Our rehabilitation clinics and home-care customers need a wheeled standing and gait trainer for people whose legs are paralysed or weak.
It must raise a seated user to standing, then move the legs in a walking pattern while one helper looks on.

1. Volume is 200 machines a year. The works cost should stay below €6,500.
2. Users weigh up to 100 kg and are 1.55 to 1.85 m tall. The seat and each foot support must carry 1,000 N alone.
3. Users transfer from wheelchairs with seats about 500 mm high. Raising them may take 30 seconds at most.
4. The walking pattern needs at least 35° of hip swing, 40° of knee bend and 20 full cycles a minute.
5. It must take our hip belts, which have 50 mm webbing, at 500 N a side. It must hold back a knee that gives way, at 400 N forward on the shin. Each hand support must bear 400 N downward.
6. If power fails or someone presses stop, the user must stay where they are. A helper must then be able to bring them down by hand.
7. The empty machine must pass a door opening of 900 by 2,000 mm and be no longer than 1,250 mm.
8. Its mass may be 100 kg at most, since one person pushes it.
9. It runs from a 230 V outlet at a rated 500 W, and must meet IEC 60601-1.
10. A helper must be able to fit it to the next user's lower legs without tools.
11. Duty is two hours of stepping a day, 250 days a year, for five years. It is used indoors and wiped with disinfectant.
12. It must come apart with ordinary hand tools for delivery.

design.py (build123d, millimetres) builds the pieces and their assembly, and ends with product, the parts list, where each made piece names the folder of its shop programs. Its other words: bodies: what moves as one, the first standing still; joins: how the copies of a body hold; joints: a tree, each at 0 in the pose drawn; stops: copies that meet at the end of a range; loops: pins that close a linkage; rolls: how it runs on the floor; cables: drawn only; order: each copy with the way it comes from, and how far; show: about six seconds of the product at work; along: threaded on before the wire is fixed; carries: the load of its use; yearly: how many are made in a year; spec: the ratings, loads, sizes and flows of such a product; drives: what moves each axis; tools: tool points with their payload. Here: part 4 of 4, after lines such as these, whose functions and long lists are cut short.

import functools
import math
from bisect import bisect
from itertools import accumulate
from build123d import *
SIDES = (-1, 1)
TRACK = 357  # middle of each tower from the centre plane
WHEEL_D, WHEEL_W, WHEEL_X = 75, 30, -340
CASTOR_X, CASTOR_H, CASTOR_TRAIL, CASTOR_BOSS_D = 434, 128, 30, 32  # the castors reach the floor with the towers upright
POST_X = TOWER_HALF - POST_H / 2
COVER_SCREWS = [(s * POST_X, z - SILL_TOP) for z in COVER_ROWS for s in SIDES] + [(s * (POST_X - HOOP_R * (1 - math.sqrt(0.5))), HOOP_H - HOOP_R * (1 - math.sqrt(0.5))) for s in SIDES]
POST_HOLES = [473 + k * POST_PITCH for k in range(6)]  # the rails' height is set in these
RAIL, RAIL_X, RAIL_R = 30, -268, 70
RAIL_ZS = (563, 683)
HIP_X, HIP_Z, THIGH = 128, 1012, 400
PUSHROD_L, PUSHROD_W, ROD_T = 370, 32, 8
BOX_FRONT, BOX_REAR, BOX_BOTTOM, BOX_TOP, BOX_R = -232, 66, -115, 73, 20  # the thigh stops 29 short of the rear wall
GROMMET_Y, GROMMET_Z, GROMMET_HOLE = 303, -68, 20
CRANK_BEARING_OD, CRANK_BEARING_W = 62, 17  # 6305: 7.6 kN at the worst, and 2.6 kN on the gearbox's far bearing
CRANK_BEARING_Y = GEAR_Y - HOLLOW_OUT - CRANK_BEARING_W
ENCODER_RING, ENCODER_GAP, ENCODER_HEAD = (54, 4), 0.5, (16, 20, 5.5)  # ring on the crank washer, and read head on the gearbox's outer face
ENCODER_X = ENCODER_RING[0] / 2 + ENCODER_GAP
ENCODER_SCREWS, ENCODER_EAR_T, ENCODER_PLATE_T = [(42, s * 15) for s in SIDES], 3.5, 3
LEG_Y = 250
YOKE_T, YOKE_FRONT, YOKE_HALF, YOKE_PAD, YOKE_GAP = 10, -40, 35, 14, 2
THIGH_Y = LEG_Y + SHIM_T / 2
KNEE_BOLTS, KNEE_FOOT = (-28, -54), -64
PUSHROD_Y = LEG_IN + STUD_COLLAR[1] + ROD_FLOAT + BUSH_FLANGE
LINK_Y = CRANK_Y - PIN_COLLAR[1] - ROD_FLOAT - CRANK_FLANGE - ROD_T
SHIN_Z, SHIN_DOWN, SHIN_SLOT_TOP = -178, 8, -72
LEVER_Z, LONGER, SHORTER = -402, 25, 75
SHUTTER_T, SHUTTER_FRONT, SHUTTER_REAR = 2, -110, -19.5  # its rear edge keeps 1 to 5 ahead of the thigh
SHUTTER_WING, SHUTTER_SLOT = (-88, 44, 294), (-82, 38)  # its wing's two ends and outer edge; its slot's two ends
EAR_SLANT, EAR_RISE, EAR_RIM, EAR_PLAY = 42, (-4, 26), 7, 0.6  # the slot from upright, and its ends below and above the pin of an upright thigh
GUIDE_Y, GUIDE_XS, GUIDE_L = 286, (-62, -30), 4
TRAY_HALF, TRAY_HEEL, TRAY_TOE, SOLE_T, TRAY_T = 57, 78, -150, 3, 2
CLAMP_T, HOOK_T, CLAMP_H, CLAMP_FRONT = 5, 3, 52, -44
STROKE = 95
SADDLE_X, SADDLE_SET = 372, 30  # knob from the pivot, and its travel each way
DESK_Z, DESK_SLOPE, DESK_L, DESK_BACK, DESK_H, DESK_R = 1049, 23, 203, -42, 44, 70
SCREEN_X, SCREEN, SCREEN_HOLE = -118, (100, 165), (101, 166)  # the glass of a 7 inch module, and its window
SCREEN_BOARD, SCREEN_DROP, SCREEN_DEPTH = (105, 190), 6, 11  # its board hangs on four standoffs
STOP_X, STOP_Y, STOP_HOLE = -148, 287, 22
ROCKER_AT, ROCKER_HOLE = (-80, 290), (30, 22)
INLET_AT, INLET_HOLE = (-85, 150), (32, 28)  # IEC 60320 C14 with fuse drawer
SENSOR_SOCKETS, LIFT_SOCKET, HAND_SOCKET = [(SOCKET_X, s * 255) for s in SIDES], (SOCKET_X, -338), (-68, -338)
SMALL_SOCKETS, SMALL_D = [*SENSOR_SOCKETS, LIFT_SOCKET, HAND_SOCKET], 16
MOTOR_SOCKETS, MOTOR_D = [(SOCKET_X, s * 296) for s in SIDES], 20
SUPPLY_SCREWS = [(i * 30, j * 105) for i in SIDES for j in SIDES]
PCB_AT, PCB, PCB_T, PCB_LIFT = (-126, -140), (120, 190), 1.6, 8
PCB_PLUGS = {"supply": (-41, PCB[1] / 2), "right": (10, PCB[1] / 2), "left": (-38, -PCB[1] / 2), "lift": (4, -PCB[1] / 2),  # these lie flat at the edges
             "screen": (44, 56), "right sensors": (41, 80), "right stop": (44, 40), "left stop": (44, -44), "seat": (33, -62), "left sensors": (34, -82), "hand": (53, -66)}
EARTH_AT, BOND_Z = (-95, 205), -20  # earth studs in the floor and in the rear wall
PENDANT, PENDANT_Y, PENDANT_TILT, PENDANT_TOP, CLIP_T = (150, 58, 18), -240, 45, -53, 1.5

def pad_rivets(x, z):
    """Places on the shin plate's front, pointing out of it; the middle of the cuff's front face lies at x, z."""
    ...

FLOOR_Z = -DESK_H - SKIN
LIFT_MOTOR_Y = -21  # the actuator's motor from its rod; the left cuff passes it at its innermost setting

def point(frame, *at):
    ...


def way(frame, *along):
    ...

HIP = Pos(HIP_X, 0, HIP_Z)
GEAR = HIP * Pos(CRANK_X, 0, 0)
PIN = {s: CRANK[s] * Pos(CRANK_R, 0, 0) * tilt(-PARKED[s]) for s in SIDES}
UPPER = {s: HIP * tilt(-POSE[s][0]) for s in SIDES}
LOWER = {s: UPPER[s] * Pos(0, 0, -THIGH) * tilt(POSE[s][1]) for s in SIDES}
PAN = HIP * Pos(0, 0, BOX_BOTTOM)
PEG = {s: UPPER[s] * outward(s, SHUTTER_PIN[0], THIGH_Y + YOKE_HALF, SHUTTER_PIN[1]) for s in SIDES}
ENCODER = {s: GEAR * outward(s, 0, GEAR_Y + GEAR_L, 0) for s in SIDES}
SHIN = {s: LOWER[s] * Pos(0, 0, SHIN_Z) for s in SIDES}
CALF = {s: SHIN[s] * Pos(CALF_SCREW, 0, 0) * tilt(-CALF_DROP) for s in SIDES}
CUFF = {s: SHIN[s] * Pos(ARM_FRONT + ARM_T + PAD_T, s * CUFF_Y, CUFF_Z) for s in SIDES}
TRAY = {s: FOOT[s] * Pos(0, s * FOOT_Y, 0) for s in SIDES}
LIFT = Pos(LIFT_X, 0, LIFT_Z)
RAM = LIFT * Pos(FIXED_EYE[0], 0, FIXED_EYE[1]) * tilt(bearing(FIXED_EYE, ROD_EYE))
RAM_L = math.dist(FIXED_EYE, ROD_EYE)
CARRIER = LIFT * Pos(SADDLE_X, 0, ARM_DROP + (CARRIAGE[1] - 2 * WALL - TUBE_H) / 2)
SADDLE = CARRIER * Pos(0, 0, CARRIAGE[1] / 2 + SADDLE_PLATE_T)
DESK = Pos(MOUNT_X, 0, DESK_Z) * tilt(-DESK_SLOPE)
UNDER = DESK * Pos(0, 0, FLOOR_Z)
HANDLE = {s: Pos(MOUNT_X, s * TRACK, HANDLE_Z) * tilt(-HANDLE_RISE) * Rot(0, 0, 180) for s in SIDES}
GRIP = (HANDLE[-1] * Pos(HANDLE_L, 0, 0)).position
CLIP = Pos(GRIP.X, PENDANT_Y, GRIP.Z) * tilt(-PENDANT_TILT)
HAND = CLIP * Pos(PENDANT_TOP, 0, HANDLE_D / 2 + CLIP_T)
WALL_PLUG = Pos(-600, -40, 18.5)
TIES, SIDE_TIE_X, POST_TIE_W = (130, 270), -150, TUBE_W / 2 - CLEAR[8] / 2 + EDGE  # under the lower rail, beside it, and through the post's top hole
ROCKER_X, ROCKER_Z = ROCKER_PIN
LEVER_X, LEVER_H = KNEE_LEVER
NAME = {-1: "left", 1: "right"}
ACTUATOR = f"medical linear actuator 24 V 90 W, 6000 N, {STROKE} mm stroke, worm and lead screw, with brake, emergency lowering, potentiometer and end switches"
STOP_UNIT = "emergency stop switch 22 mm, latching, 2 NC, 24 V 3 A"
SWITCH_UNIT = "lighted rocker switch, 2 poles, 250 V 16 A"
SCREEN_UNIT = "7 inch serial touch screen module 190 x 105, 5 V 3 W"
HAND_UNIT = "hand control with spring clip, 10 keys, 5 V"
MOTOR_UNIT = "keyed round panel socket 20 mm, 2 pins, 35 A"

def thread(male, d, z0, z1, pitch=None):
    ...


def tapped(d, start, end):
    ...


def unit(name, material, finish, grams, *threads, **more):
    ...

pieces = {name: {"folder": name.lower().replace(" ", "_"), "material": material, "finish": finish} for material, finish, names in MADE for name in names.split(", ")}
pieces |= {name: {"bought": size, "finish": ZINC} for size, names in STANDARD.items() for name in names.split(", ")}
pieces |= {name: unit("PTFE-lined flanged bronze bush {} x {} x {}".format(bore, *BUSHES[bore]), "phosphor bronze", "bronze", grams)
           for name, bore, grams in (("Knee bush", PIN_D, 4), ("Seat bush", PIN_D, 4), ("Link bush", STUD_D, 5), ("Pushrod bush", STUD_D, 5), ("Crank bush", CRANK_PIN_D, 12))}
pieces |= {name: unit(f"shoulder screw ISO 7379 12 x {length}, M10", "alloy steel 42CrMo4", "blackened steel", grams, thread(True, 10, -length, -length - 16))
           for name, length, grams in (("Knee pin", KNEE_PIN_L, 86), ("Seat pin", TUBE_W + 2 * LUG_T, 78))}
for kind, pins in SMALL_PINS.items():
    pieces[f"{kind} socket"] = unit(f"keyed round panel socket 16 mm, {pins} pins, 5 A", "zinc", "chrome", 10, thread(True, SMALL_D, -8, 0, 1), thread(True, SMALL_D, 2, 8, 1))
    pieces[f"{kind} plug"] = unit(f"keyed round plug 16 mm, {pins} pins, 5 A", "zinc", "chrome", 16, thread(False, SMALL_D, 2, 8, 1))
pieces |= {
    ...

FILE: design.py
    "Lowering lever": unit(ACTUATOR, "PA6-GF30", "red plastic", 12),
    "Actuator case": unit(ACTUATOR, "PA6-GF30", "black plastic", 1250),
    "Actuator tube": unit(ACTUATOR, "aluminium 6063-T6", "aluminium", 300),
    "Actuator cap": unit(ACTUATOR, "PA6", "black plastic", 10),
    "Actuator rod": unit(ACTUATOR, "stainless steel 304", "chrome", 380),
    "Hand control": unit(HAND_UNIT, "ABS", "#ece8dc plastic", 95),
    "Hand control clip": unit(HAND_UNIT, "ABS", "#ece8dc plastic", 3, flexible=True),
    "Keypad": unit(HAND_UNIT, "silicone", "#1f5fc8 plastic", 9),
    "Screen": unit(SCREEN_UNIT, "FR4", "black plastic", 200),
    "Screen glass": unit(SCREEN_UNIT, "glass", "#4a62b0 plastic", 60),
    "Stop switch": unit(STOP_UNIT, "zinc", "chrome", 35, thread(True, STOP_HOLE, 0, -14, 1)),
    "Stop button": unit(STOP_UNIT, "PC", "#a01822 plastic", 10),
    "Stop nut": unit("panel nut M22 x 1", "brass C360", "chrome", 6, thread(False, STOP_HOLE, 0, 4, 1)),
    "Mains switch": unit(SWITCH_UNIT, "PA6 V0", "black plastic", 14),
    "Mains rocker": unit(SWITCH_UNIT, "PC V0", "#12703c plastic", 3),
    "Mains inlet": unit("mains inlet IEC 60320 C14, 250 V 10 A, with fuse T4A and a catch for the connector", "PA6 V0", "black plastic", 18),
    "Cord connector": unit("latching cord connector IEC 60320 C13, 250 V 10 A", "PVC", "black plastic", 30),
    "Mains plug": unit("earthed mains plug CEE 7/7, 230 V 16 A", "PVC", "black plastic", 45),
    "Small socket nut": unit("panel nut M16 x 1", "brass C360", "chrome", 3, thread(False, SMALL_D, 0, 3, 1)),
    "Motor socket": unit(MOTOR_UNIT, "zinc", "chrome", 16, thread(True, MOTOR_D, -8, 0, 1), thread(True, MOTOR_D, 2, 8, 1)),
    "Motor socket nut": unit("panel nut M20 x 1", "brass C360", "chrome", 4, thread(False, MOTOR_D, 0, 3, 1)),
    "Motor plug": unit("keyed round plug 20 mm, 2 pins, 35 A", "zinc", "chrome", 26, thread(False, MOTOR_D, 2, 8, 1)),
    "Power supply": unit("enclosed fanless medical power supply 230 V to 24 V 500 W, 720 W for 3 s", "aluminium 5052-H32", "aluminium", 910, *[tapped(3, (x, y, 0), (x, y, 6)) for x, y in SUPPLY_SCREWS]),
}


def named(name, *numbers):
    return [f"{name}-{k}" for k in numbers]


def every(name, count):
    return named(name, *range(1, count + 1))


def mine(s, name, count=1):
    """The copies of a piece on one side."""
    return named(name, *(k + 1 + count * (s > 0) for k in range(count)))


def one(s, name, k=0, count=1):
    return mine(s, name, count)[k]


def own(s, name):
    """A mirrored piece."""
    return f"{NAME[s].title()} {name}-1"


def several(s, **counts):
    return [copy for name, count in counts.items() for copy in mine(s, name.replace("_", " "), count)]


def joined(how, first, *others):
    return [[first, other, how] for other in others]


def put(copies, along, travel, **more):
    return {"put": [copies] if isinstance(copies, str) else copies, "from": list(along), "travel": travel, **more}


def group(name, first, *steps):
    return {"group": name, "steps": [{"put": [first] if isinstance(first, str) else first}, *steps]}


UP, DOWN, FORE, AFT, ACROSS, LEFTWARD = (0, 0, 1), (0, 0, -1), (-1, 0, 0), (1, 0, 0), [0, 1, 0], (0, -1, 0)
CAM_PARTS = ("Cam lever", "Lever stud", "Lever nut")
bodies, joins, joints, stops, loops, drives = {"frame": []}, [], [], [], [], []


def hinge(name, on, moves, at, axis=ACROSS, **more):
    return {"name": name, "type": "hinge", "on": on, "moves": moves, "at": at, "axis": axis, **more}


def slide(name, on, moves, at, axis, span, **more):
    return {"name": name, "type": "slide", "on": on, "moves": moves, "at": at, "axis": axis, "range": span, **more}


for s in SIDES:
    n, hoop, band = NAME[s], own(s, "hoop"), own(s, "box band")
    sill, thigh, shank, hub, slider, clamp = (one(s, name) for name in ("Sill", "Thigh", "Shank", "Hip hub", "Slider", "Shin clamp"))
    bodies |= {
        f"{n} crank": several(s, Gear_shaft=1, Key=1, Crankshaft=1, Crank_bearing_inner=1, Crank=1, Crank_pin=1, Crank_washer=1, Encoder_ring=1, Crank_screw=1, Pin_sleeve=1, Crank_pin_screw=1) + [one(s, "End washer", 1, 2)],
        f"{n} link": several(s, Hip_link=1, Link_bush=1) + [one(s, "Crank bush", 0, 2)],
        f"{n} pushrod": several(s, Pushrod=1, Pushrod_bush=1) + [one(s, "Crank bush", 1, 2)],
        f"{n} thigh": several(s, Hip_hub=1, Hub_circlip=2, Hip_bearing_outer=2, Thigh=1, Thigh_yoke=1, Shutter_pin=1, Rocker=1, Rocker_stud=1, Rocker_clip=1, Knee_boss=1, Knee_bush=2),
        f"{n} shank": several(s, Shank=1, Shank_liner=1, Shank_cap=1, Knee_plate=1, Knee_strap=1, Knee_shim=1, Knee_sleeve=2, Knee_pin=1, Knee_washer=1, Knee_pin_washer=1, Knee_pin_nut=1, Knee_bolt=2, Knee_nut=2, Slider_spacer=1)
        + several(s, Pivot_stud=1, Pivot_washer=1, Pivot_nut=1) + [one(s, name, 0, 2) for name in CAM_PARTS],
        f"{n} foot": several(s, Slider=1, Foot_plate=1, Foot_rib=1, Tray_sole=1, Tray_wall=1, Tray_screw=2, Foot_strap=1, Strap_tape=1, Strap_ring=1, Strap_rivet=4),
        f"{n} shin pad": several(s, Shin_clamp=1, Clamp_hook=1, Shin_arm=1, Shin_bolt=2, Shin_nut=2, Shin_plate=1, Shin_stud=1, Wing_knob=1, Cuff_shell=1, Cuff_rivet=2, Cuff_pad=1, Cuff_strap=1)
        + several(s, Calf_strap=1, Calf_screw=1, Buckle=1, Buckle_rivet=1) + [one(s, name, 1, 2) for name in CAM_PARTS],
        f"{n} shutter": [own(s, "shutter")],
        f"{n} front wheel": mine(s, "Front wheel"),
        f"{n} castor": several(s, Castor_fork=1, Castor_pedal=1, Castor_hub_cap=2, Castor_pin_cap=2),
        f"{n} rear wheel": mine(s, "Castor wheel"),
    }
    joins += [
        *joined("weld", sill, hoop, *several(s, Brace=1, Socket_collar=2)), *joined("weld", hoop, *several(s, Brace=1, Grab_handle=1, Back_plate=1, Post_sleeve=len(POST_HOLES), Post_insert=2)),
        *joined("weld", "Front loop-1", *mine(s, "Fork plate", 2)), *joined("weld", one(s, "Rear leg"), one(s, "Castor boss")), *joined("weld", one(s, "Rail mount"), *every("Rail", 2)),
        *[[bail, collar, "snap"] for bail, collar in zip(mine(s, "Lock bail", 2), mine(s, "Socket collar", 2))],  # the bail springs over the pin's tip, beside the collar
        *[[nut, hoop, "stake"] for nut in mine(s, "Rivet nut", len(COVER_SCREWS))], *[[sheet, nut, "press"] for sheet, nut in zip([*mine(s, "Cover tab", 2), band], mine(s, "Box nut", 3))],
        *joined("press", own(s, "box pan"), *several(s, Pan_nut=2, Shutter_guide=2)), *joined("weld", one(s, "Thigh yoke"), one(s, "Shutter pin")), *joined("glue", one(s, "Crank washer"), one(s, "Encoder ring")),
        *joined("weld", band, *several(s, Box_face=1, Box_floor=1, Cover_tab=2)), *joined("snap", one(s, "Grommet"), band), *joined("weld", one(s, "Box face"), *several(s, Box_floor=1, Belt_loop=1)),
        *joined("weld", one(s, "Back plate"), one(s, "Belt post")), *joined("weld", one(s, "Crank"), *several(s, Crankshaft=1, Crank_pin=1)), *joined("press", one(s, "Crankshaft"), one(s, "Crank bearing inner")),
        *joined("press", hub, *mine(s, "Hip bearing outer", 2)), *joined("snap", hub, *mine(s, "Hub circlip", 2)), *joined("press", one(s, "Knee boss"), *mine(s, "Knee bush", 2)),
        *joined("press", one(s, "Hip link"), one(s, "Crank bush", 0, 2), one(s, "Link bush")), *joined("press", one(s, "Pushrod"), one(s, "Crank bush", 1, 2), one(s, "Pushrod bush")),
        *joined("weld", thigh, hub, *several(s, Thigh_yoke=1, Knee_boss=1)), *joined("weld", one(s, "Rocker"), hub, *several(s, Thigh_yoke=1, Rocker_stud=1)), *joined("snap", one(s, "Rocker stud"), one(s, "Rocker clip")),
        *joined("weld", shank, *several(s, Shank_cap=1, Knee_plate=1, Knee_shim=1, Knee_sleeve=2)), *joined("weld", one(s, "Knee plate"), one(s, "Pivot stud")), *joined("glue", shank, one(s, "Shank liner")),
        *joined("weld", one(s, "Foot plate"), slider, one(s, "Foot rib")), *joined("weld", one(s, "Tray sole"), one(s, "Tray wall")), *joined("sew", one(s, "Foot strap"), one(s, "Strap tape")),
        *joined("press", one(s, "Shin plate"), one(s, "Shin stud")), *joined("glue", one(s, "Cuff shell"), *several(s, Shin_plate=1, Cuff_pad=1)),
        *joined("sew", one(s, "Cuff shell"), one(s, "Cuff strap")),
        *joined("weld", one(s, "Bracket cheek"), "Bracket plate-1", "Bracket top-1", "Bracket floor-1", "Seat boss-1"), *joined("press", "Seat boss-1", one(s, "Seat bush")),
        *joined("weld", "Seat arm-1", *several(s, Seat_lug=1, Actuator_ear=1)),
        *joined("weld", one(s, "Console mount"), "Console rim-1", "Console back-1", own(s, "handle"), *mine(s, "Console sleeve", 2)), *joined("weld", one(s, "Console shin"), "Console rim-1", "Console back-1"),
        *joined("press", own(s, "handle"), one(s, "Handle plug")),
    ]
    pin, stepping = point(PIN[s], 0, s * (LINK_Y + ROD_T / 2), 0), {"after": {"seat stroke": STROKE}}
    # Hip, knee and seat lift have no stops and so no range here: the crank and the actuator bound them
    joints += [
        hinge(f"{n} crank", "frame", f"{n} crank", point(GEAR, 0, s * (CRANK_BEARING_Y + CRANK_BEARING_W / 2), 0), **stepping),  # positive: walking forward
        hinge(f"{n} hip", "frame", f"{n} thigh", point(HIP, 0, s * LEG_Y, 0)),  # 30 forward to 10 back, set by the crank
        hinge(f"{n} knee", f"{n} thigh", f"{n} shank", point(LOWER[s], 0, s * LEG_Y, 0)),  # 0 to 46, set by the crank
        hinge(f"{n} link", f"{n} crank", f"{n} link", pin),
        hinge(f"{n} pushrod", f"{n} crank", f"{n} pushrod", point(PIN[s], 0, s * (PUSHROD_Y + ROD_T / 2), 0)),
        slide(f"{n} leg length", f"{n} shank", f"{n} foot", point(LOWER[s], 0, s * LEG_Y, LEVER_Z), way(LOWER[s], *UP), [-LONGER, SHORTER], holds_by=[shank, slider]),
        slide(f"{n} shin height", f"{n} shank", f"{n} shin pad", point(SHIN[s], 0, s * LEG_Y, 0), way(LOWER[s], *UP), [-SHIN_DOWN, KNEE_FOOT - SHIN_Z - CLAMP_H / 2], holds_by=[clamp, shank]),
        {"name": f"{n} shutter", "type": "slide", "on": "frame", "moves": f"{n} shutter", "at": point(PAN, GUIDE_XS[0], s * GUIDE_Y, SHUTTER_T / 2), "axis": list(AFT)},  # 85 in all, set by the thigh
        hinge(f"{n} front wheel", "frame", f"{n} front wheel", [WHEEL_X, s * TRACK, WHEEL_D / 2]),
        hinge(f"{n} swivel", "frame", f"{n} castor", [CASTOR_X, s * TRACK, CASTOR_H - 15], list(UP)),
        hinge(f"{n} rear wheel", f"{n} castor", f"{n} rear wheel", [CASTOR_X + CASTOR_TRAIL, s * TRACK, WHEEL_D / 2]),
    ]
    loops += [
        {"between": [f"{n} link", f"{n} thigh"], "at": point(UPPER[s], ROCKER_X, s * (LINK_Y + ROD_T / 2), ROCKER_Z), "axis": ACROSS},
        {"between": [f"{n} pushrod", f"{n} shank"], "at": point(LOWER[s], LEVER_X, s * (PUSHROD_Y + ROD_T / 2), LEVER_H), "axis": ACROSS},
        {"between": [f"{n} shutter", f"{n} thigh"], "type": "slot", "at": point(PEG[s], 0, 0, SHUTTER_WING[2] + 1.5 * SHUTTER_T - THIGH_Y - YOKE_HALF), "axis": ACROSS, "along": way(Rot(0, EAR_SLANT, 0), *UP)},
    ]
    stops += [{"joint": f"{n} leg length", "at": at, "between": [slider, one(s, "Lever stud", 0, 2)]} for at in (-LONGER, SHORTER)]
    stops += [{"joint": f"{n} shin height", "at": -SHIN_DOWN, "between": [shank, one(s, "Lever stud", 1, 2)]},
              {"joint": f"{n} shin height", "at": KNEE_FOOT - SHIN_Z - CLAMP_H / 2, "between": [one(s, "Clamp hook"), one(s, "Knee shim")]}]
    # 1.43 N m at 15 A and 2000 rpm, through 80:1 at 53%. The peak is what the board's 35 A limit gives from rest, where the worm is 32% efficient.
    # Lifting the whole user on the stance tray asks 43 N m, and 61 with the weight on the heel or the ball; the bushes' friction adds a tenth.
    # The whole user on a tray that swings, which only a fault brings about, asks 82.
    # The brake is the worm's own locking, with the motor shorted by its bridge
    drives.append({"joint": f"{n} crank", "by": [one(s, "Gearbox"), one(s, "Gear shaft")], "rated": 60, "peak": 85, "speed": 150, "brake": True})

bodies |= {
    "seat arm": ["Seat arm-1", *every("Seat lug", 2), *every("Actuator ear", 2), "Seat pin-1", "Seat washer-1", "Seat nut-1", "Clevis pin-2", "Clevis clip-2"],
    "saddle": ["Carriage-1", *every("Grip tape", 2), "Arm spacer-1", "Saddle knob-1", "Saddle bolt-1", "Saddle plate-1", "Saddle board-1", "Saddle-1", "Saddle cover-1", "Saddle piping-1", *every("Saddle screw", 4)],
    "actuator": ["Actuator case-1", "Lowering lever-1", "Actuator tube-1", "Actuator cap-1"],
    "ram": ["Actuator rod-1"],
}
joins += [
    *joined("weld", "Rail post-1", *every("Rail", 2)), *joined("weld", "Carriage-1", "Saddle plate-1"), *joined("glue", "Carriage-1", *every("Grip tape", 2)),
    *joined("glue", "Saddle-1", "Saddle board-1", "Saddle cover-1"),
    *joined("sew", "Saddle cover-1", "Saddle piping-1"),
    *joined("weld", "Console top-1", "Console rim-1", "Console back-1"), *joined("weld", "Console rim-1", *named("Floor tab", 1, 2, 3)), *joined("weld", "Console back-1", *named("Floor tab", 4, 5, 6)),
    *[[tab, nut, "press"] for tab, nut in zip(every("Floor tab", 6), every("Floor nut", 6))], *joined("press", "Console back-1", "Earth stud-2"),
    *joined("clamp", "Hand control clip-1", "Left handle-1"),
    *joined("press", "Console top-1", *every("Screen standoff", 4)), *joined("glue", "Console floor-1", *every("Gap pad", 2)),
    *joined("snap", "Mains switch-1", "Console top-1"), *joined("snap", "Mains inlet-1", "Console floor-1"),
    *joined("press", "Cord connector-1", "Mains inlet-1"),  # it is plugged in, and held by the inlet's catch
    *joined("press", "Console floor-1", "Earth stud-1", *every("Standoff", 6)), *joined("tie", "Rail-1", *every("Cable tie", 3)), *joined("tie", "Left hoop-1", "Post tie-1"),
    *joined("press", "Actuator tube-1", "Actuator case-1", "Actuator cap-1"), *joined("press", "Actuator case-1", "Lowering lever-1"),  # the actuator comes joined, by its maker's own means
    *[[pin, clip, "snap"] for pin, clip in zip(every("Clevis pin", 2), every("Clevis clip", 2))],
]
joints += [
    hinge("seat lift", "frame", "seat arm", point(LIFT, 0, 0, 0), [0, -1, 0]),  # 0 to 72, set by the actuator
    hinge("actuator swing", "frame", "actuator", point(RAM, 0, 0, 0)),
    slide("seat stroke", "actuator", "ram", point(RAM, 200, 0, 0), way(RAM, *AFT), [0, STROKE]),
    slide("saddle depth", "seat arm", "saddle", point(CARRIER, 0, 0, 0), list(AFT), [-SADDLE_SET, SADDLE_SET], holds_by=["Carriage-1", "Seat arm-1"]),
]
loops.append({"between": ["ram", "seat arm"], "at": point(RAM, RAM_L, 0, 0), "axis": ACROSS})
stops += [{"joint": "saddle depth", "at": at, "between": ["Seat arm-1", "Saddle bolt-1"]} for at in (-SADDLE_SET, SADDLE_SET)]
drives.append({"joint": "seat stroke", "by": ["Actuator tube-1", "Actuator rod-1"], "rated": 6000, "peak": 6000, "speed": 5, "brake": True})


def sub_assemblies(s):
    """What is welded and fitted on the bench for one side."""
    n, out, inn, up, aft = NAME[s], (0, s, 0), (0, -s, 0), way(LOWER[s], *UP), way(LOWER[s], *AFT)
    down, fore = [-v for v in up], [-v for v in aft]
    rings = [[one(s, "Hip bearing inner", k, 2), one(s, "Hip bearing outer", k, 2)] for k in (0, 1)]
    return [
        group(f"{n} tower", one(s, "Sill"), put(mine(s, "Socket collar", 2), UP, 50), put(own(s, "hoop"), UP, 50), put(one(s, "Brace"), (-1, 0, 1), 60),
              put(one(s, "Grab handle"), AFT, 40), put(one(s, "Back plate"), inn, 40), put(one(s, "Belt post"), inn, 20),
              put(several(s, Post_sleeve=len(POST_HOLES), Post_insert=2), FORE, 30), put(mine(s, "Rivet nut", len(COVER_SCREWS)), out, 15)),
        group(f"{n} rear leg", one(s, "Rear leg"), put(one(s, "Castor boss"), DOWN, 40),
              put(several(s, Castor_stem=1, Castor_fork=1, Castor_pedal=1, Castor_wheel=1, Castor_hub_cap=2, Castor_pin_cap=2), DOWN, 40)),
        group(f"{n} crank", one(s, "Crank"), put(one(s, "Crankshaft"), out, 20), put(one(s, "Crank pin"), inn, 20)),
        group(f"{n} drive", one(s, "Drive plate"), put(one(s, "Bearing housing"), inn, 20), put(several(s, Crank_bearing_inner=1, Crank_bearing_outer=1), out, 30), put(several(s, Gearbox=1, Hip_motor=1, Brush_cap=2, Gear_shaft=1), out, 50),
              put(mine(s, "Gearbox screw", 4), inn, 35), put(f"@{n} crank", inn, 115), put(one(s, "Key"), out, 55), put(one(s, "Crank washer"), out, 15), put(one(s, "Crank screw"), out, 25),
              put(one(s, "Encoder ring"), out, 15)),
        group(f"{n} encoder", one(s, "Encoder plate"), put(one(s, "Encoder head"), out, 15), put(mine(s, "Encoder screw", 2), out, 15)),
        group(f"{n} pan", own(s, "box pan"), put(mine(s, "Pan nut", 2), inn, 15), put(mine(s, "Shutter guide", 2), DOWN, 15), put(own(s, "shutter"), UP, 15),
              put(mine(s, "Shutter washer", 2), UP, 15), put(mine(s, "Shutter screw", 2), UP, 15)),
        group(f"{n} thigh", one(s, "Thigh"), put(one(s, "Hip hub"), way(UPPER[s], *UP), 40), put(one(s, "Knee boss"), way(UPPER[s], *DOWN), 30), put(one(s, "Thigh yoke"), way(UPPER[s], *FORE), 40),
              put(one(s, "Shutter pin"), out, 15), put(one(s, "Rocker"), out, 35), put(one(s, "Rocker stud"), inn, 20), put(one(s, "Knee bush", 0, 2), inn, 20), put(one(s, "Knee bush", 1, 2), out, 20),
              put(one(s, "Hub circlip", 1, 2), out, 30), put(rings[1], out, 30), put(one(s, "Bearing sleeve"), inn, 70), put(one(s, "Hub circlip", 0, 2), inn, 30), put(rings[0], inn, 30)),
        group(f"{n} link", one(s, "Hip link"), put([one(s, "Crank bush", 0, 2), one(s, "Link bush")], out, 20)),
        group(f"{n} pushrod", one(s, "Pushrod"), put([one(s, "Crank bush", 1, 2), one(s, "Pushrod bush")], inn, 20)),
        group(f"{n} tray", one(s, "Tray sole"), put(one(s, "Tray wall"), up, 20), put(one(s, "Strap ring"), inn, 15), {"put": mine(s, "Foot strap"), "in_place": "threaded"}, put(one(s, "Strap tape"), fore, 50),
              put(mine(s, "Strap rivet", 4)[:2], (0, -1, 0), 15), put(mine(s, "Strap rivet", 4)[2:], ACROSS, 15)),
        group(f"{n} foot", one(s, "Slider"), put(one(s, "Foot plate"), down, 20), put(one(s, "Foot rib"), down, 20), put(f"@{n} tray", up, 40), put(mine(s, "Tray screw", 2), up, 20), put(one(s, "Slider spacer"), up, 190)),
        group(f"{n} shank", one(s, "Shank"), put(mine(s, "Knee sleeve", 2), out, 60), put(one(s, "Shank cap"), up, 15), put(one(s, "Knee shim"), out, 15), put(one(s, "Knee plate"), inn, 20), put(one(s, "Pivot stud"), out, 20),
              put(f"@{n} pushrod", out, 40), put(one(s, "Pivot washer"), out, 25), put(one(s, "Pivot nut"), out, 25), put(one(s, "Shin clamp"), aft, 100), put(one(s, "Clamp hook"), out, 60),
              put(one(s, "Shank liner"), down, 60), put(f"@{n} foot", down, 170), put(several(s, Cam_lever=2, Lever_stud=2), aft, 60), put(mine(s, "Lever nut", 2), fore, 25)),
        group(f"{n} cuff", one(s, "Shin plate"), put(one(s, "Shin stud"), aft, 25), put(one(s, "Cuff shell"), aft, 40),
              *[put(copy, way(CUFF[s] * at, *UP), 15) for copy, at in zip(mine(s, "Cuff rivet", 2), pad_rivets(0, 0))], put(one(s, "Cuff pad"), aft, 290), put(one(s, "Cuff strap"), inn, 15)),
        group(f"{n} calf strap", one(s, "Calf strap"), put(one(s, "Buckle"), way(CALF[s], *AFT), 30), put(one(s, "Buckle rivet"), out, 25)),
        *[group(f"{n} cover tab {k}", one(s, "Cover tab", k, 2), put(one(s, "Box nut", k, 3), inn, 25)) for k in (0, 1)],
        group(f"{n} hip cover", own(s, "box band"), put(one(s, "Box nut", 2, 3), UP, 15), put(one(s, "Box face"), inn, 20), put(one(s, "Box floor"), DOWN, 15), put(one(s, "Belt loop"), inn, 15),
              *[put(f"@{n} cover tab {k}", out, 30) for k in (0, 1)], put(one(s, "Grommet"), FORE, 15)),
    ]


def leg_steps(s):
    n, out, inn, aft = NAME[s], (0, s, 0), (0, -s, 0), way(LOWER[s], *AFT)
    return [
        put(several(s, Pillar=4, Hip_axle=1), inn, 30), put(mine(s, "Pillar screw", 4), out, 70), put(one(s, "Axle washer"), out, 20), put(one(s, "Axle screw", 0, 2), out, 30),
        put(f"@{n} drive", inn, 140), put(mine(s, "Drive plate screw", 4), inn, 140), put(f"@{n} encoder", out, 20), put(mine(s, "Encoder plate screw", 2), out, 20),
        put(f"@{n} pan", inn, 100), put(mine(s, "Pan screw", 2), out, 70), put(one(s, "Axle ring"), inn, 90), put(f"@{n} thigh", inn, 110),
        put(one(s, "End washer", 0, 2), inn, 20), put(one(s, "Axle screw", 1, 2), inn, 30), put(f"@{n} link", inn, 70), put(one(s, "Rocker clip"), way(UPPER[s], *FORE), 20),
        put(one(s, "Pin sleeve"), inn, 30), put(f"@{n} shank", inn, 70), put(one(s, "End washer", 1, 2), inn, 20), put(one(s, "Crank pin screw"), inn, 25), put(one(s, "Knee washer"), inn, 15), put(one(s, "Knee pin"), inn, 90),
        put(mine(s, "Knee bolt", 2), inn, 90), put(one(s, "Knee strap"), out, 25), put(one(s, "Knee pin washer"), out, 20), put(several(s, Knee_nut=2, Knee_pin_nut=1), out, 25),
        put(f"@{n} shin pad", inn, 30), put(mine(s, "Shin bolt", 2), inn, 25), put(mine(s, "Shin nut", 2), out, 20),
        put(f"@{n} cuff", aft, 40), put(one(s, "Wing knob"), [-v for v in aft], 25),
        put(f"@{n} hip cover", inn, 150), put(mine(s, "Box screw", 3)[:2], out, 70), put(one(s, "Box screw", 2, 3), DOWN, 20), put(one(s, "Belt washer"), inn, 15), put(one(s, "Belt bolt"), inn, 25),
    ]


ABOVE, BELOW = way(DESK, *UP), way(DESK, *DOWN)
SERVICE = 120  # the leads between the console's floor and its shell let the floor hang this far down, for wiring and for the fuses
order = [
    group("front", "Front loop-1", *[put(one(s, "Fork plate", k, 2), (0, s * (2 * k - 1), 0), 20) for s in SIDES for k in (0, 1)],
          *[step for s in SIDES for step in (put(several(s, Front_wheel=1, Wheel_sleeve=1), DOWN, 70), put(one(s, "Wheel bolt"), (0, s, 0), 80), put(one(s, "Wheel nut"), (0, -s, 0), 25))]),
    *sub_assemblies(-1), *sub_assemblies(1),

    *[group(f"{NAME[s]} shin pad", one(s, "Shin arm"), put(f"@{NAME[s]} calf strap", (0, s, 0), 20), put(one(s, "Calf screw"), (0, s, 0), 25)) for s in SIDES],
    group("rails", "Rail-1", put("Rail post-1", UP, 20), put("Rail-2", UP, 20), put(every("Rail mount", 2), AFT, 20)),
    group("bracket", "Bracket cheek-1", put("Bracket top-1", ACROSS, 20), put("Bracket floor-1", ACROSS, 40), put("Bracket cheek-2", ACROSS, 20), put("Bracket plate-1", FORE, 20), put("Seat boss-1", AFT, 30),
          *[put(one(s, "Seat bush"), (0, s, 0), 20) for s in SIDES]),
    group("seat arm", "Seat arm-1", *[put(one(s, "Seat lug"), (0, s, 0), 20) for s in SIDES], put(every("Actuator ear", 2), FORE, 20)),
    group("carriage", "Carriage-1", put("Saddle plate-1", UP, 20), put(every("Grip tape", 2), AFT, 110)),
    group("saddle", "Saddle board-1", put("Saddle-1", UP, 30), put("Saddle cover-1", UP, 100), {"put": ["Saddle piping-1"], "in_place": "threaded"}),
    group("electrics", "Console floor-1", put([*every("Standoff", 6), "Earth stud-1"], BELOW, 20), put("Earth washer-1", ABOVE, 20), put("Earth nut-1", ABOVE, 20),
          put([*every("Small socket", 2), "Lift socket-1", "Hand socket-1", *every("Motor socket", 2), "Mains inlet-1"], BELOW, 35), put([*every("Small socket nut", 4), *every("Motor socket nut", 2)], ABOVE, 20),
          put("Power supply-1", ABOVE, 20), put(every("Supply screw", 4), BELOW, 15), put(every("Gap pad", 2), ABOVE, 15), put("Control board-1", ABOVE, 20), put(every("Board screw", 6), ABOVE, 15)),
    *[group(f"floor tab {k}", f"Floor tab-{k}", put(f"Floor nut-{k}", ABOVE, 25)) for k in range(1, 7)],
    group("console", "Console top-1", put(every("Screen standoff", 4), ABOVE, 15), put("Console rim-1", BELOW, 20), put("Console back-1", BELOW, 60), put(every("Console shin", 2), DOWN, 150), put(every("Console sleeve", 4), AFT, 60),
          put(every("Console mount", 2), AFT, 20), put(["Left handle-1", "Right handle-1"], way(HANDLE[1], *AFT), 30), *[put(f"@floor tab {k}", BELOW, 30) for k in range(1, 7)],
          put("Earth stud-2", way(DESK, *AFT), 15), put("Earth washer-2", way(DESK, *FORE), 15), put("Earth nut-2", way(DESK, *FORE), 15),
          *[put(one(s, "Handle plug"), (0, -s, 0), 25) for s in SIDES], put(["Screen-1", "Screen glass-1"], BELOW, 50), put(every("Screen screw", 4), BELOW, 15),
          *[put(several(s, Stop_switch=1, Stop_button=1), ABOVE, 36) for s in SIDES],
          put(every("Stop nut", 2), BELOW, 50), put(["Mains switch-1", "Mains rocker-1"], ABOVE, 30), put("@electrics", BELOW, SERVICE), put(every("Floor screw", 6), BELOW, 20)),
    {"put": ["@front"]}, *[put(f"@{NAME[s]} tower", AFT, 80) for s in SIDES], *[put(f"@{NAME[s]} rear leg", AFT, 80) for s in SIDES],
    *[step for s in SIDES for step in (put(several(s, Lock_pin=2, Lock_bail=2), (0, s, 0), 80), put(mine(s, "Pinch screw", 2), (0, s, 0), 15))],
    put("@rails", FORE, 40), put(every("Rail bolt", 4), FORE, 50), put(every("Rail nut", 4), AFT, 20),
    put("@console", FORE, 40), put(every("Console bolt", 4), FORE, 90),
    put("@bracket", AFT, 40), put(every("Bracket bolt", 8), FORE, 55), put(every("Bracket nut", 8), AFT, 20),
    put("@seat arm", AFT, 60), put("Seat pin-1", (0, -1, 0), 90), put("Seat washer-1", ACROSS, 25), put("Seat nut-1", ACROSS, 25),
    put([*bodies["actuator"], "Actuator rod-1"], DOWN, 80), put(every("Clevis pin", 2), (0, -1, 0), 60), put(every("Clevis clip", 2), FORE, 20),
    *leg_steps(-1), *leg_steps(1),
    put("Arm spacer-1", AFT, 90), put("@carriage", AFT, 140), put("Saddle bolt-1", UP, 60), put("Saddle knob-1", DOWN, 30), put("@saddle", UP, 30), put(every("Saddle screw", 4), DOWN, 45),
    *[step for s in SIDES for step in (put(one(s, "Tower cover"), (0, s, 0), 20), put(mine(s, "Cover screw", 8), (0, s, 0), 15))],
    put([*every("Small plug", 2), "Lift plug-1", "Hand plug-1", *every("Motor plug", 2), "Cord connector-1"], BELOW, 25), put("Mains plug-1", FORE, 40), {"put": [*every("Cable tie", 3), "Post tie-1"], "in_place": "tied"},
    put(["Hand control-1", "Keypad-1", "Hand control clip-1"], way(CLIP, *UP), 35),
]


def lead(d, finish, *points, start=None, end=None, last="frame"):
    """A cable through points, leaving the first along start and reaching the last along end."""
    at = [Vector(p) for p in points]
    runs = [(b - a).normalized() for a, b in zip(at, at[1:])]
    ways = [Vector(start) if start else runs[0], *((a + b).normalized() for a, b in zip(runs, runs[1:])), Vector(end) if end else runs[-1]]
    return {"d": d, "finish": finish, "through": [[last if p is at[-1] else "frame", [round(v, 2) for v in p], [round(v, 4) for v in w]] for p, w in zip(at, ways)]}


def wire(d, colour, *points, start=None, end=None):
    """A lead inside the console."""
    return lead(d, f"{colour} plastic", *[point(DESK, *p) for p in points], start=start and way(DESK, *start), end=end and way(DESK, *end))


def plug_tail(at, more=0):
    return point(UNDER, *at, -36 - more)


def pad(name, dx=0, dy=0, rise=0):
    return PCB_AT[0] + PCB_PLUGS[name][0] + dx, PCB_AT[1] + PCB_PLUGS[name][1] + dy, FLOOR_Z + PCB_LIFT + PCB_T + rise


def socket_top(at, dx=0, dy=0, rise=0):
    return at[0] + dx, at[1] + dy, FLOOR_Z + 11 + rise


# Supply rails, and what hangs on them:
#   230 V 2.4 A: cord, inlet with T4A fuse, both poles of the rocker switch, power supply; earth to a stud in the console's floor,
#     and from there to the supply's case and to a stud in the console's shell, whose bare mounting faces earth the towers.
#   24 V 21 A, 30 A for 3 s: power supply to J1 of the control board, by 4 mm2 leads, through the 25 A fuse F1 and the relays K1 and K2 in series to three H-bridges.
#     Each stop button has two contacts (J5, J11; latching JST VH). One lies in the feed of both relay coils, the other in the bridges' enable line; the controller reads both.
#     Hip motors (15 A rated each; the stance leg's may take 35 A to start, which at a third of the voltage is 13 A from the supply): J2 and J3, 20 mm plugs, 2.5 mm2 leads.
#     The controller also holds the supply's current to its rating, and reads a thermistor in each hip bridge.
#     Actuator (4 A, own end switches; it rests while the legs step): 5 A fuse F3, J4, 16 mm plug with 5 pins.
#   12 V 0.5 A: converter on the board, for the bridges' gate drivers.
#   5 V 1 A: converter on the board, for the controller, the screen (J6; JST PH), the Hall sensors and, looped on from them, the crank encoders (J7, J8; JST XH, 4 pins),
#     the hand control (J9; 6 pins) and the actuator's potentiometer (J12). The legs step only while that reads the top of the stroke; unplugged, it reads as down.
#     The encoders give each crank's angle at power-up, without a move; the seat rises only while both read parked.
#   The worms and the actuator's wrap spring brake without power, and need no output. A helper then winds the legs together with a key
#     in each motor's end, and lets the user down on the saddle with the actuator's red lever; the straps are opened last.
cables = []
for s, motor, sensor in zip(SIDES, MOTOR_SOCKETS, SENSOR_SOCKETS):
    y, z, front = s * GROMMET_Y, HIP_Z + GROMMET_Z, HIP_X + BOX_FRONT
    cables += [
        lead(8, "black rubber", plug_tail(motor), (-256, y, 960), (-205, y, 922), (front - 12, y, z - 2.5), (front + 6, y, z - 2.5), (-77, y, z - 9), start=BELOW),
        lead(3.5, "black rubber", plug_tail(sensor), (-250, s * 265, 968), (-195, s * 288, 940), (front - 12, y, z + 4.5), (front + 6, y, z + 4.5), (-76, s * 312, z + 2), start=BELOW),
        lead(3, "black rubber", (-55, s * 362, z + 3.5), (-30, s * 368, z + 7.5), (5, s * 368, z + 7.5), (52, s * 370, z + 14), (74, s * 376, 986), (70, s * 378.5, 1008),
             point(ENCODER[s], ENCODER_X + ENCODER_HEAD[0], 0, ENCODER_PLATE_T + ENCODER_HEAD[2] / 2), end=FORE),
    ]
cables += [
    # The mains cord hangs before the middle of the rails and lies over the front loop, clear of both trays' strokes
    lead(6.5, "black rubber", plug_tail(INLET_AT, 18), (-262, 120, 930), (-290, 45, 840), (-305, 0, 680), (-345, 0, 400), (-466, 0, 140), (-530, -25, 36), point(WALL_PLUG, 0, 0, 0), start=BELOW, end=FORE),
    lead(5, "black rubber", plug_tail(LIFT_SOCKET), (-262, -330, 955), (-205, -322, 895), (-130, -325, 860), (-POST_X, -328, 805), (-POST_X, -328, POST_HOLES[-1]), (-POST_X, -328, 700), (-POST_X, -328, 605),
         (-121, -328, 573), (SIDE_TIE_X, -338, RAIL_ZS[0]), (-180, -337, 560), (-215, -326, 552), (-255, -300, 543), (RAIL_X, -TIES[1], 544),
         (RAIL_X, -200, 544), (RAIL_X, -TIES[0], 544), (RAIL_X, -100, 542), (-264, -56, 508), point(RAM, 20, LIFT_MOTOR_Y, -52), start=BELOW, end=AFT, last="actuator"),
    lead(5, "#e9e2cc plastic", point(HAND, PENDANT[0] + 18, 0, PENDANT[2] / 2), (-168, -266, 1086), (-143, -312, 1090), (-133, -357, 1095), (-136, -390, 1072), (-158, -395, 1022), (-204, -395, 951), (-229, -395, 884),
         (-221, -393, 824), (-198, -384, 772), (-180, -360, 752), (-192, -343, 800), (-222, -343, 905), (-229, -339, 960), plug_tail(HAND_SOCKET), start=way(HAND, *AFT), end=ABOVE),
    # From floor to shell, each with its service loop: to and from the mains switch, the earth bond, the screen and the stop buttons
    *[wire(2.4, colour, (x, INLET_AT[1] + 14, -32), (x, 335, -32), (x, 346, -21), (x, 335, -10), (x, ROCKER_AT[1] + 11, -10), start=ACROSS, end=LEFTWARD) for colour, x in (("brown", -84), ("blue", -76))],
    *[wire(2.4, colour, (ROCKER_AT[0] - 15, ROCKER_AT[1] + 6, z), (-112, 312, z), (-128, 345, z), (-158, 350, z - 3), (x, 318, -20), (x, 280, -20), (x, 246, -27), start=FORE) for colour, x, z in (("brown", -178, -7), ("blue", -172, -13))],
    wire(2.4, "green", (EARTH_AT[0] + 4, EARTH_AT[1], -41), (-72, EARTH_AT[1] - 6, -40), (-60, 175, -40), (-58, 110, -40), (-56, 99, -30), (-54, 110, BOND_Z), (-54, 170, BOND_Z), (DESK_BACK - 4, EARTH_AT[1] - 4, BOND_Z), start=AFT, end=ACROSS),
    wire(3, "grey", pad("screen"), pad("screen", 0, -16, 20), (-84, -150, -10), (-101, -172, -8), (SCREEN_X, -150, -8), (SCREEN_X, -SCREEN_BOARD[1] / 2, 2 - SCREEN_DEPTH), start=UP, end=ACROSS),
    wire(4, "yellow", pad("left stop"), pad("left stop", 0, -18, 22), (-84, -260, -9), (-88, -330, -9), (-115, -358, -12), (-143, -338, -20), (STOP_X, -10 - STOP_Y, -22), start=UP, end=ACROSS),
    wire(4, "yellow", pad("right stop"), pad("right stop", 12, 16, 18), (-64, -40, -14), (-62, 60, -8), (-58, 200, -8), (-56, 300, -8), (-66, 358, -12), (-105, 366, -24), (-140, 340, -26), (STOP_X, STOP_Y + 10, -22), start=UP, end=LEFTWARD),
    # On the floor
    wire(2.4, "green", (EARTH_AT[0], INLET_AT[1] + 14, -28), (EARTH_AT[0], EARTH_AT[1] - 4, -41.5), start=ACROSS, end=ACROSS),
    wire(2.4, "green", (EARTH_AT[0], EARTH_AT[1] + 4, -41.5), (-98, 226, -30), (-114, 244, -18), (-136, 248, -27), start=ACROSS),
    *[wire(4, colour, (pad("supply", dx)[0], 30, -26), pad("supply", dx, 25, 4.5), pad("supply", dx, 0, 4.5), end=LEFTWARD) for colour, dx in (("red", 3.6), ("black", -3.6))],
    wire(5, "grey", pad("left", 0, 0, 3), pad("left", 0, -20, 3), (-150, -272, -22), (-126, -284, -15), socket_top(MOTOR_SOCKETS[0]), start=LEFTWARD, end=DOWN),
    wire(5, "grey", pad("right", 0, 0, 3), pad("right", 0, 25, 3), (-112, 20, -30), (-111, 150, -28), (-110, 225, -12), socket_top(MOTOR_SOCKETS[1], 0, -20, 20), socket_top(MOTOR_SOCKETS[1]), start=ACROSS, end=DOWN),
    wire(4, "grey", pad("lift", 0, 0, 3), pad("lift", 0, -20, 3), (-127, -290, -32), (-126, -316, -24), socket_top(LIFT_SOCKET, -10, 9, 14), socket_top(LIFT_SOCKET), start=LEFTWARD, end=DOWN),
    wire(3, "grey", pad("seat"), pad("seat", 0, -14, 20), (-92, -270, -14), (-95, -310, -16), socket_top(LIFT_SOCKET, 4), start=UP, end=DOWN),
    wire(3, "grey", pad("left sensors"), pad("left sensors", -6, -16, 17), socket_top(SENSOR_SOCKETS[0]), start=UP, end=DOWN),
    wire(3, "grey", pad("right sensors"), pad("right sensors", -6, 14, 17), (-104, 0, -20), (-106, 120, -20), (-105, 200, -20), socket_top(SENSOR_SOCKETS[1], 0, -13, 13), socket_top(SENSOR_SOCKETS[1]), start=UP, end=DOWN),
    wire(3, "grey", pad("hand"), pad("hand", 0, -15, 17), (-70, -280, -20), socket_top(HAND_SOCKET, 0, 13, 13), socket_top(HAND_SOCKET), start=UP, end=DOWN),
]

product = {
    "name": "Standing and gait trainer",
    "yearly": 200,
    "pieces": pieces,
    "bodies": bodies,
    "joins": joins,
    "joints": joints,
    "stops": stops,
    "loops": loops,
    "drives": drives,
    "tools": [{"on": "Saddle-1", "at": point(SADDLE, 0, 0, 75), "payload_kg": 100}, *[{"on": one(s, "Tray sole"), "at": point(TRAY[s], 20, 0, SOLE_T), "payload_kg": 100} for s in SIDES]],
    "rolls": {"along": list(FORE), "wheels": [[f"{NAME[s]} {end} wheel", one(s, tyre)] for s in SIDES for end, tyre in (("front", "Front wheel"), ("rear", "Castor wheel"))]},
    "cables": cables,
    "order": order,
    "show": [
        {"move": {"seat stroke": STROKE}, "seconds": 1.8},
        {"move": {"left crank": 180}, "seconds": 0.8},
        {"move": {"left crank": 900, "right crank": 720}, "seconds": 3.6, "steady": True},
    ],
    "carries": [{"on": ["Saddle-1"], "newtons": 1000}, {"on": every("Tray sole", 2), "newtons": 1000}],
    "spec": {"grams": 77000, "volts": 230, "watts": 500, "loads": [
        {"on": "Tray sole-1", "newtons": 1000, "way": list(DOWN), "at": point(TRAY[-1], 20, 0, SOLE_T)},  # the whole user on one leg
        {"on": "Belt loop-1", "newtons": 500, "way": list(DOWN)},  # or hanging in the belt
        {"on": "Shin plate-1", "newtons": 400, "way": list(FORE)},  # a knee that gives way
        {"on": "Right handle-1", "newtons": 400, "way": list(DOWN), "at": [round(GRIP.X, 1), TRACK - 110, round(GRIP.Z, 1)]},
    ]},
}
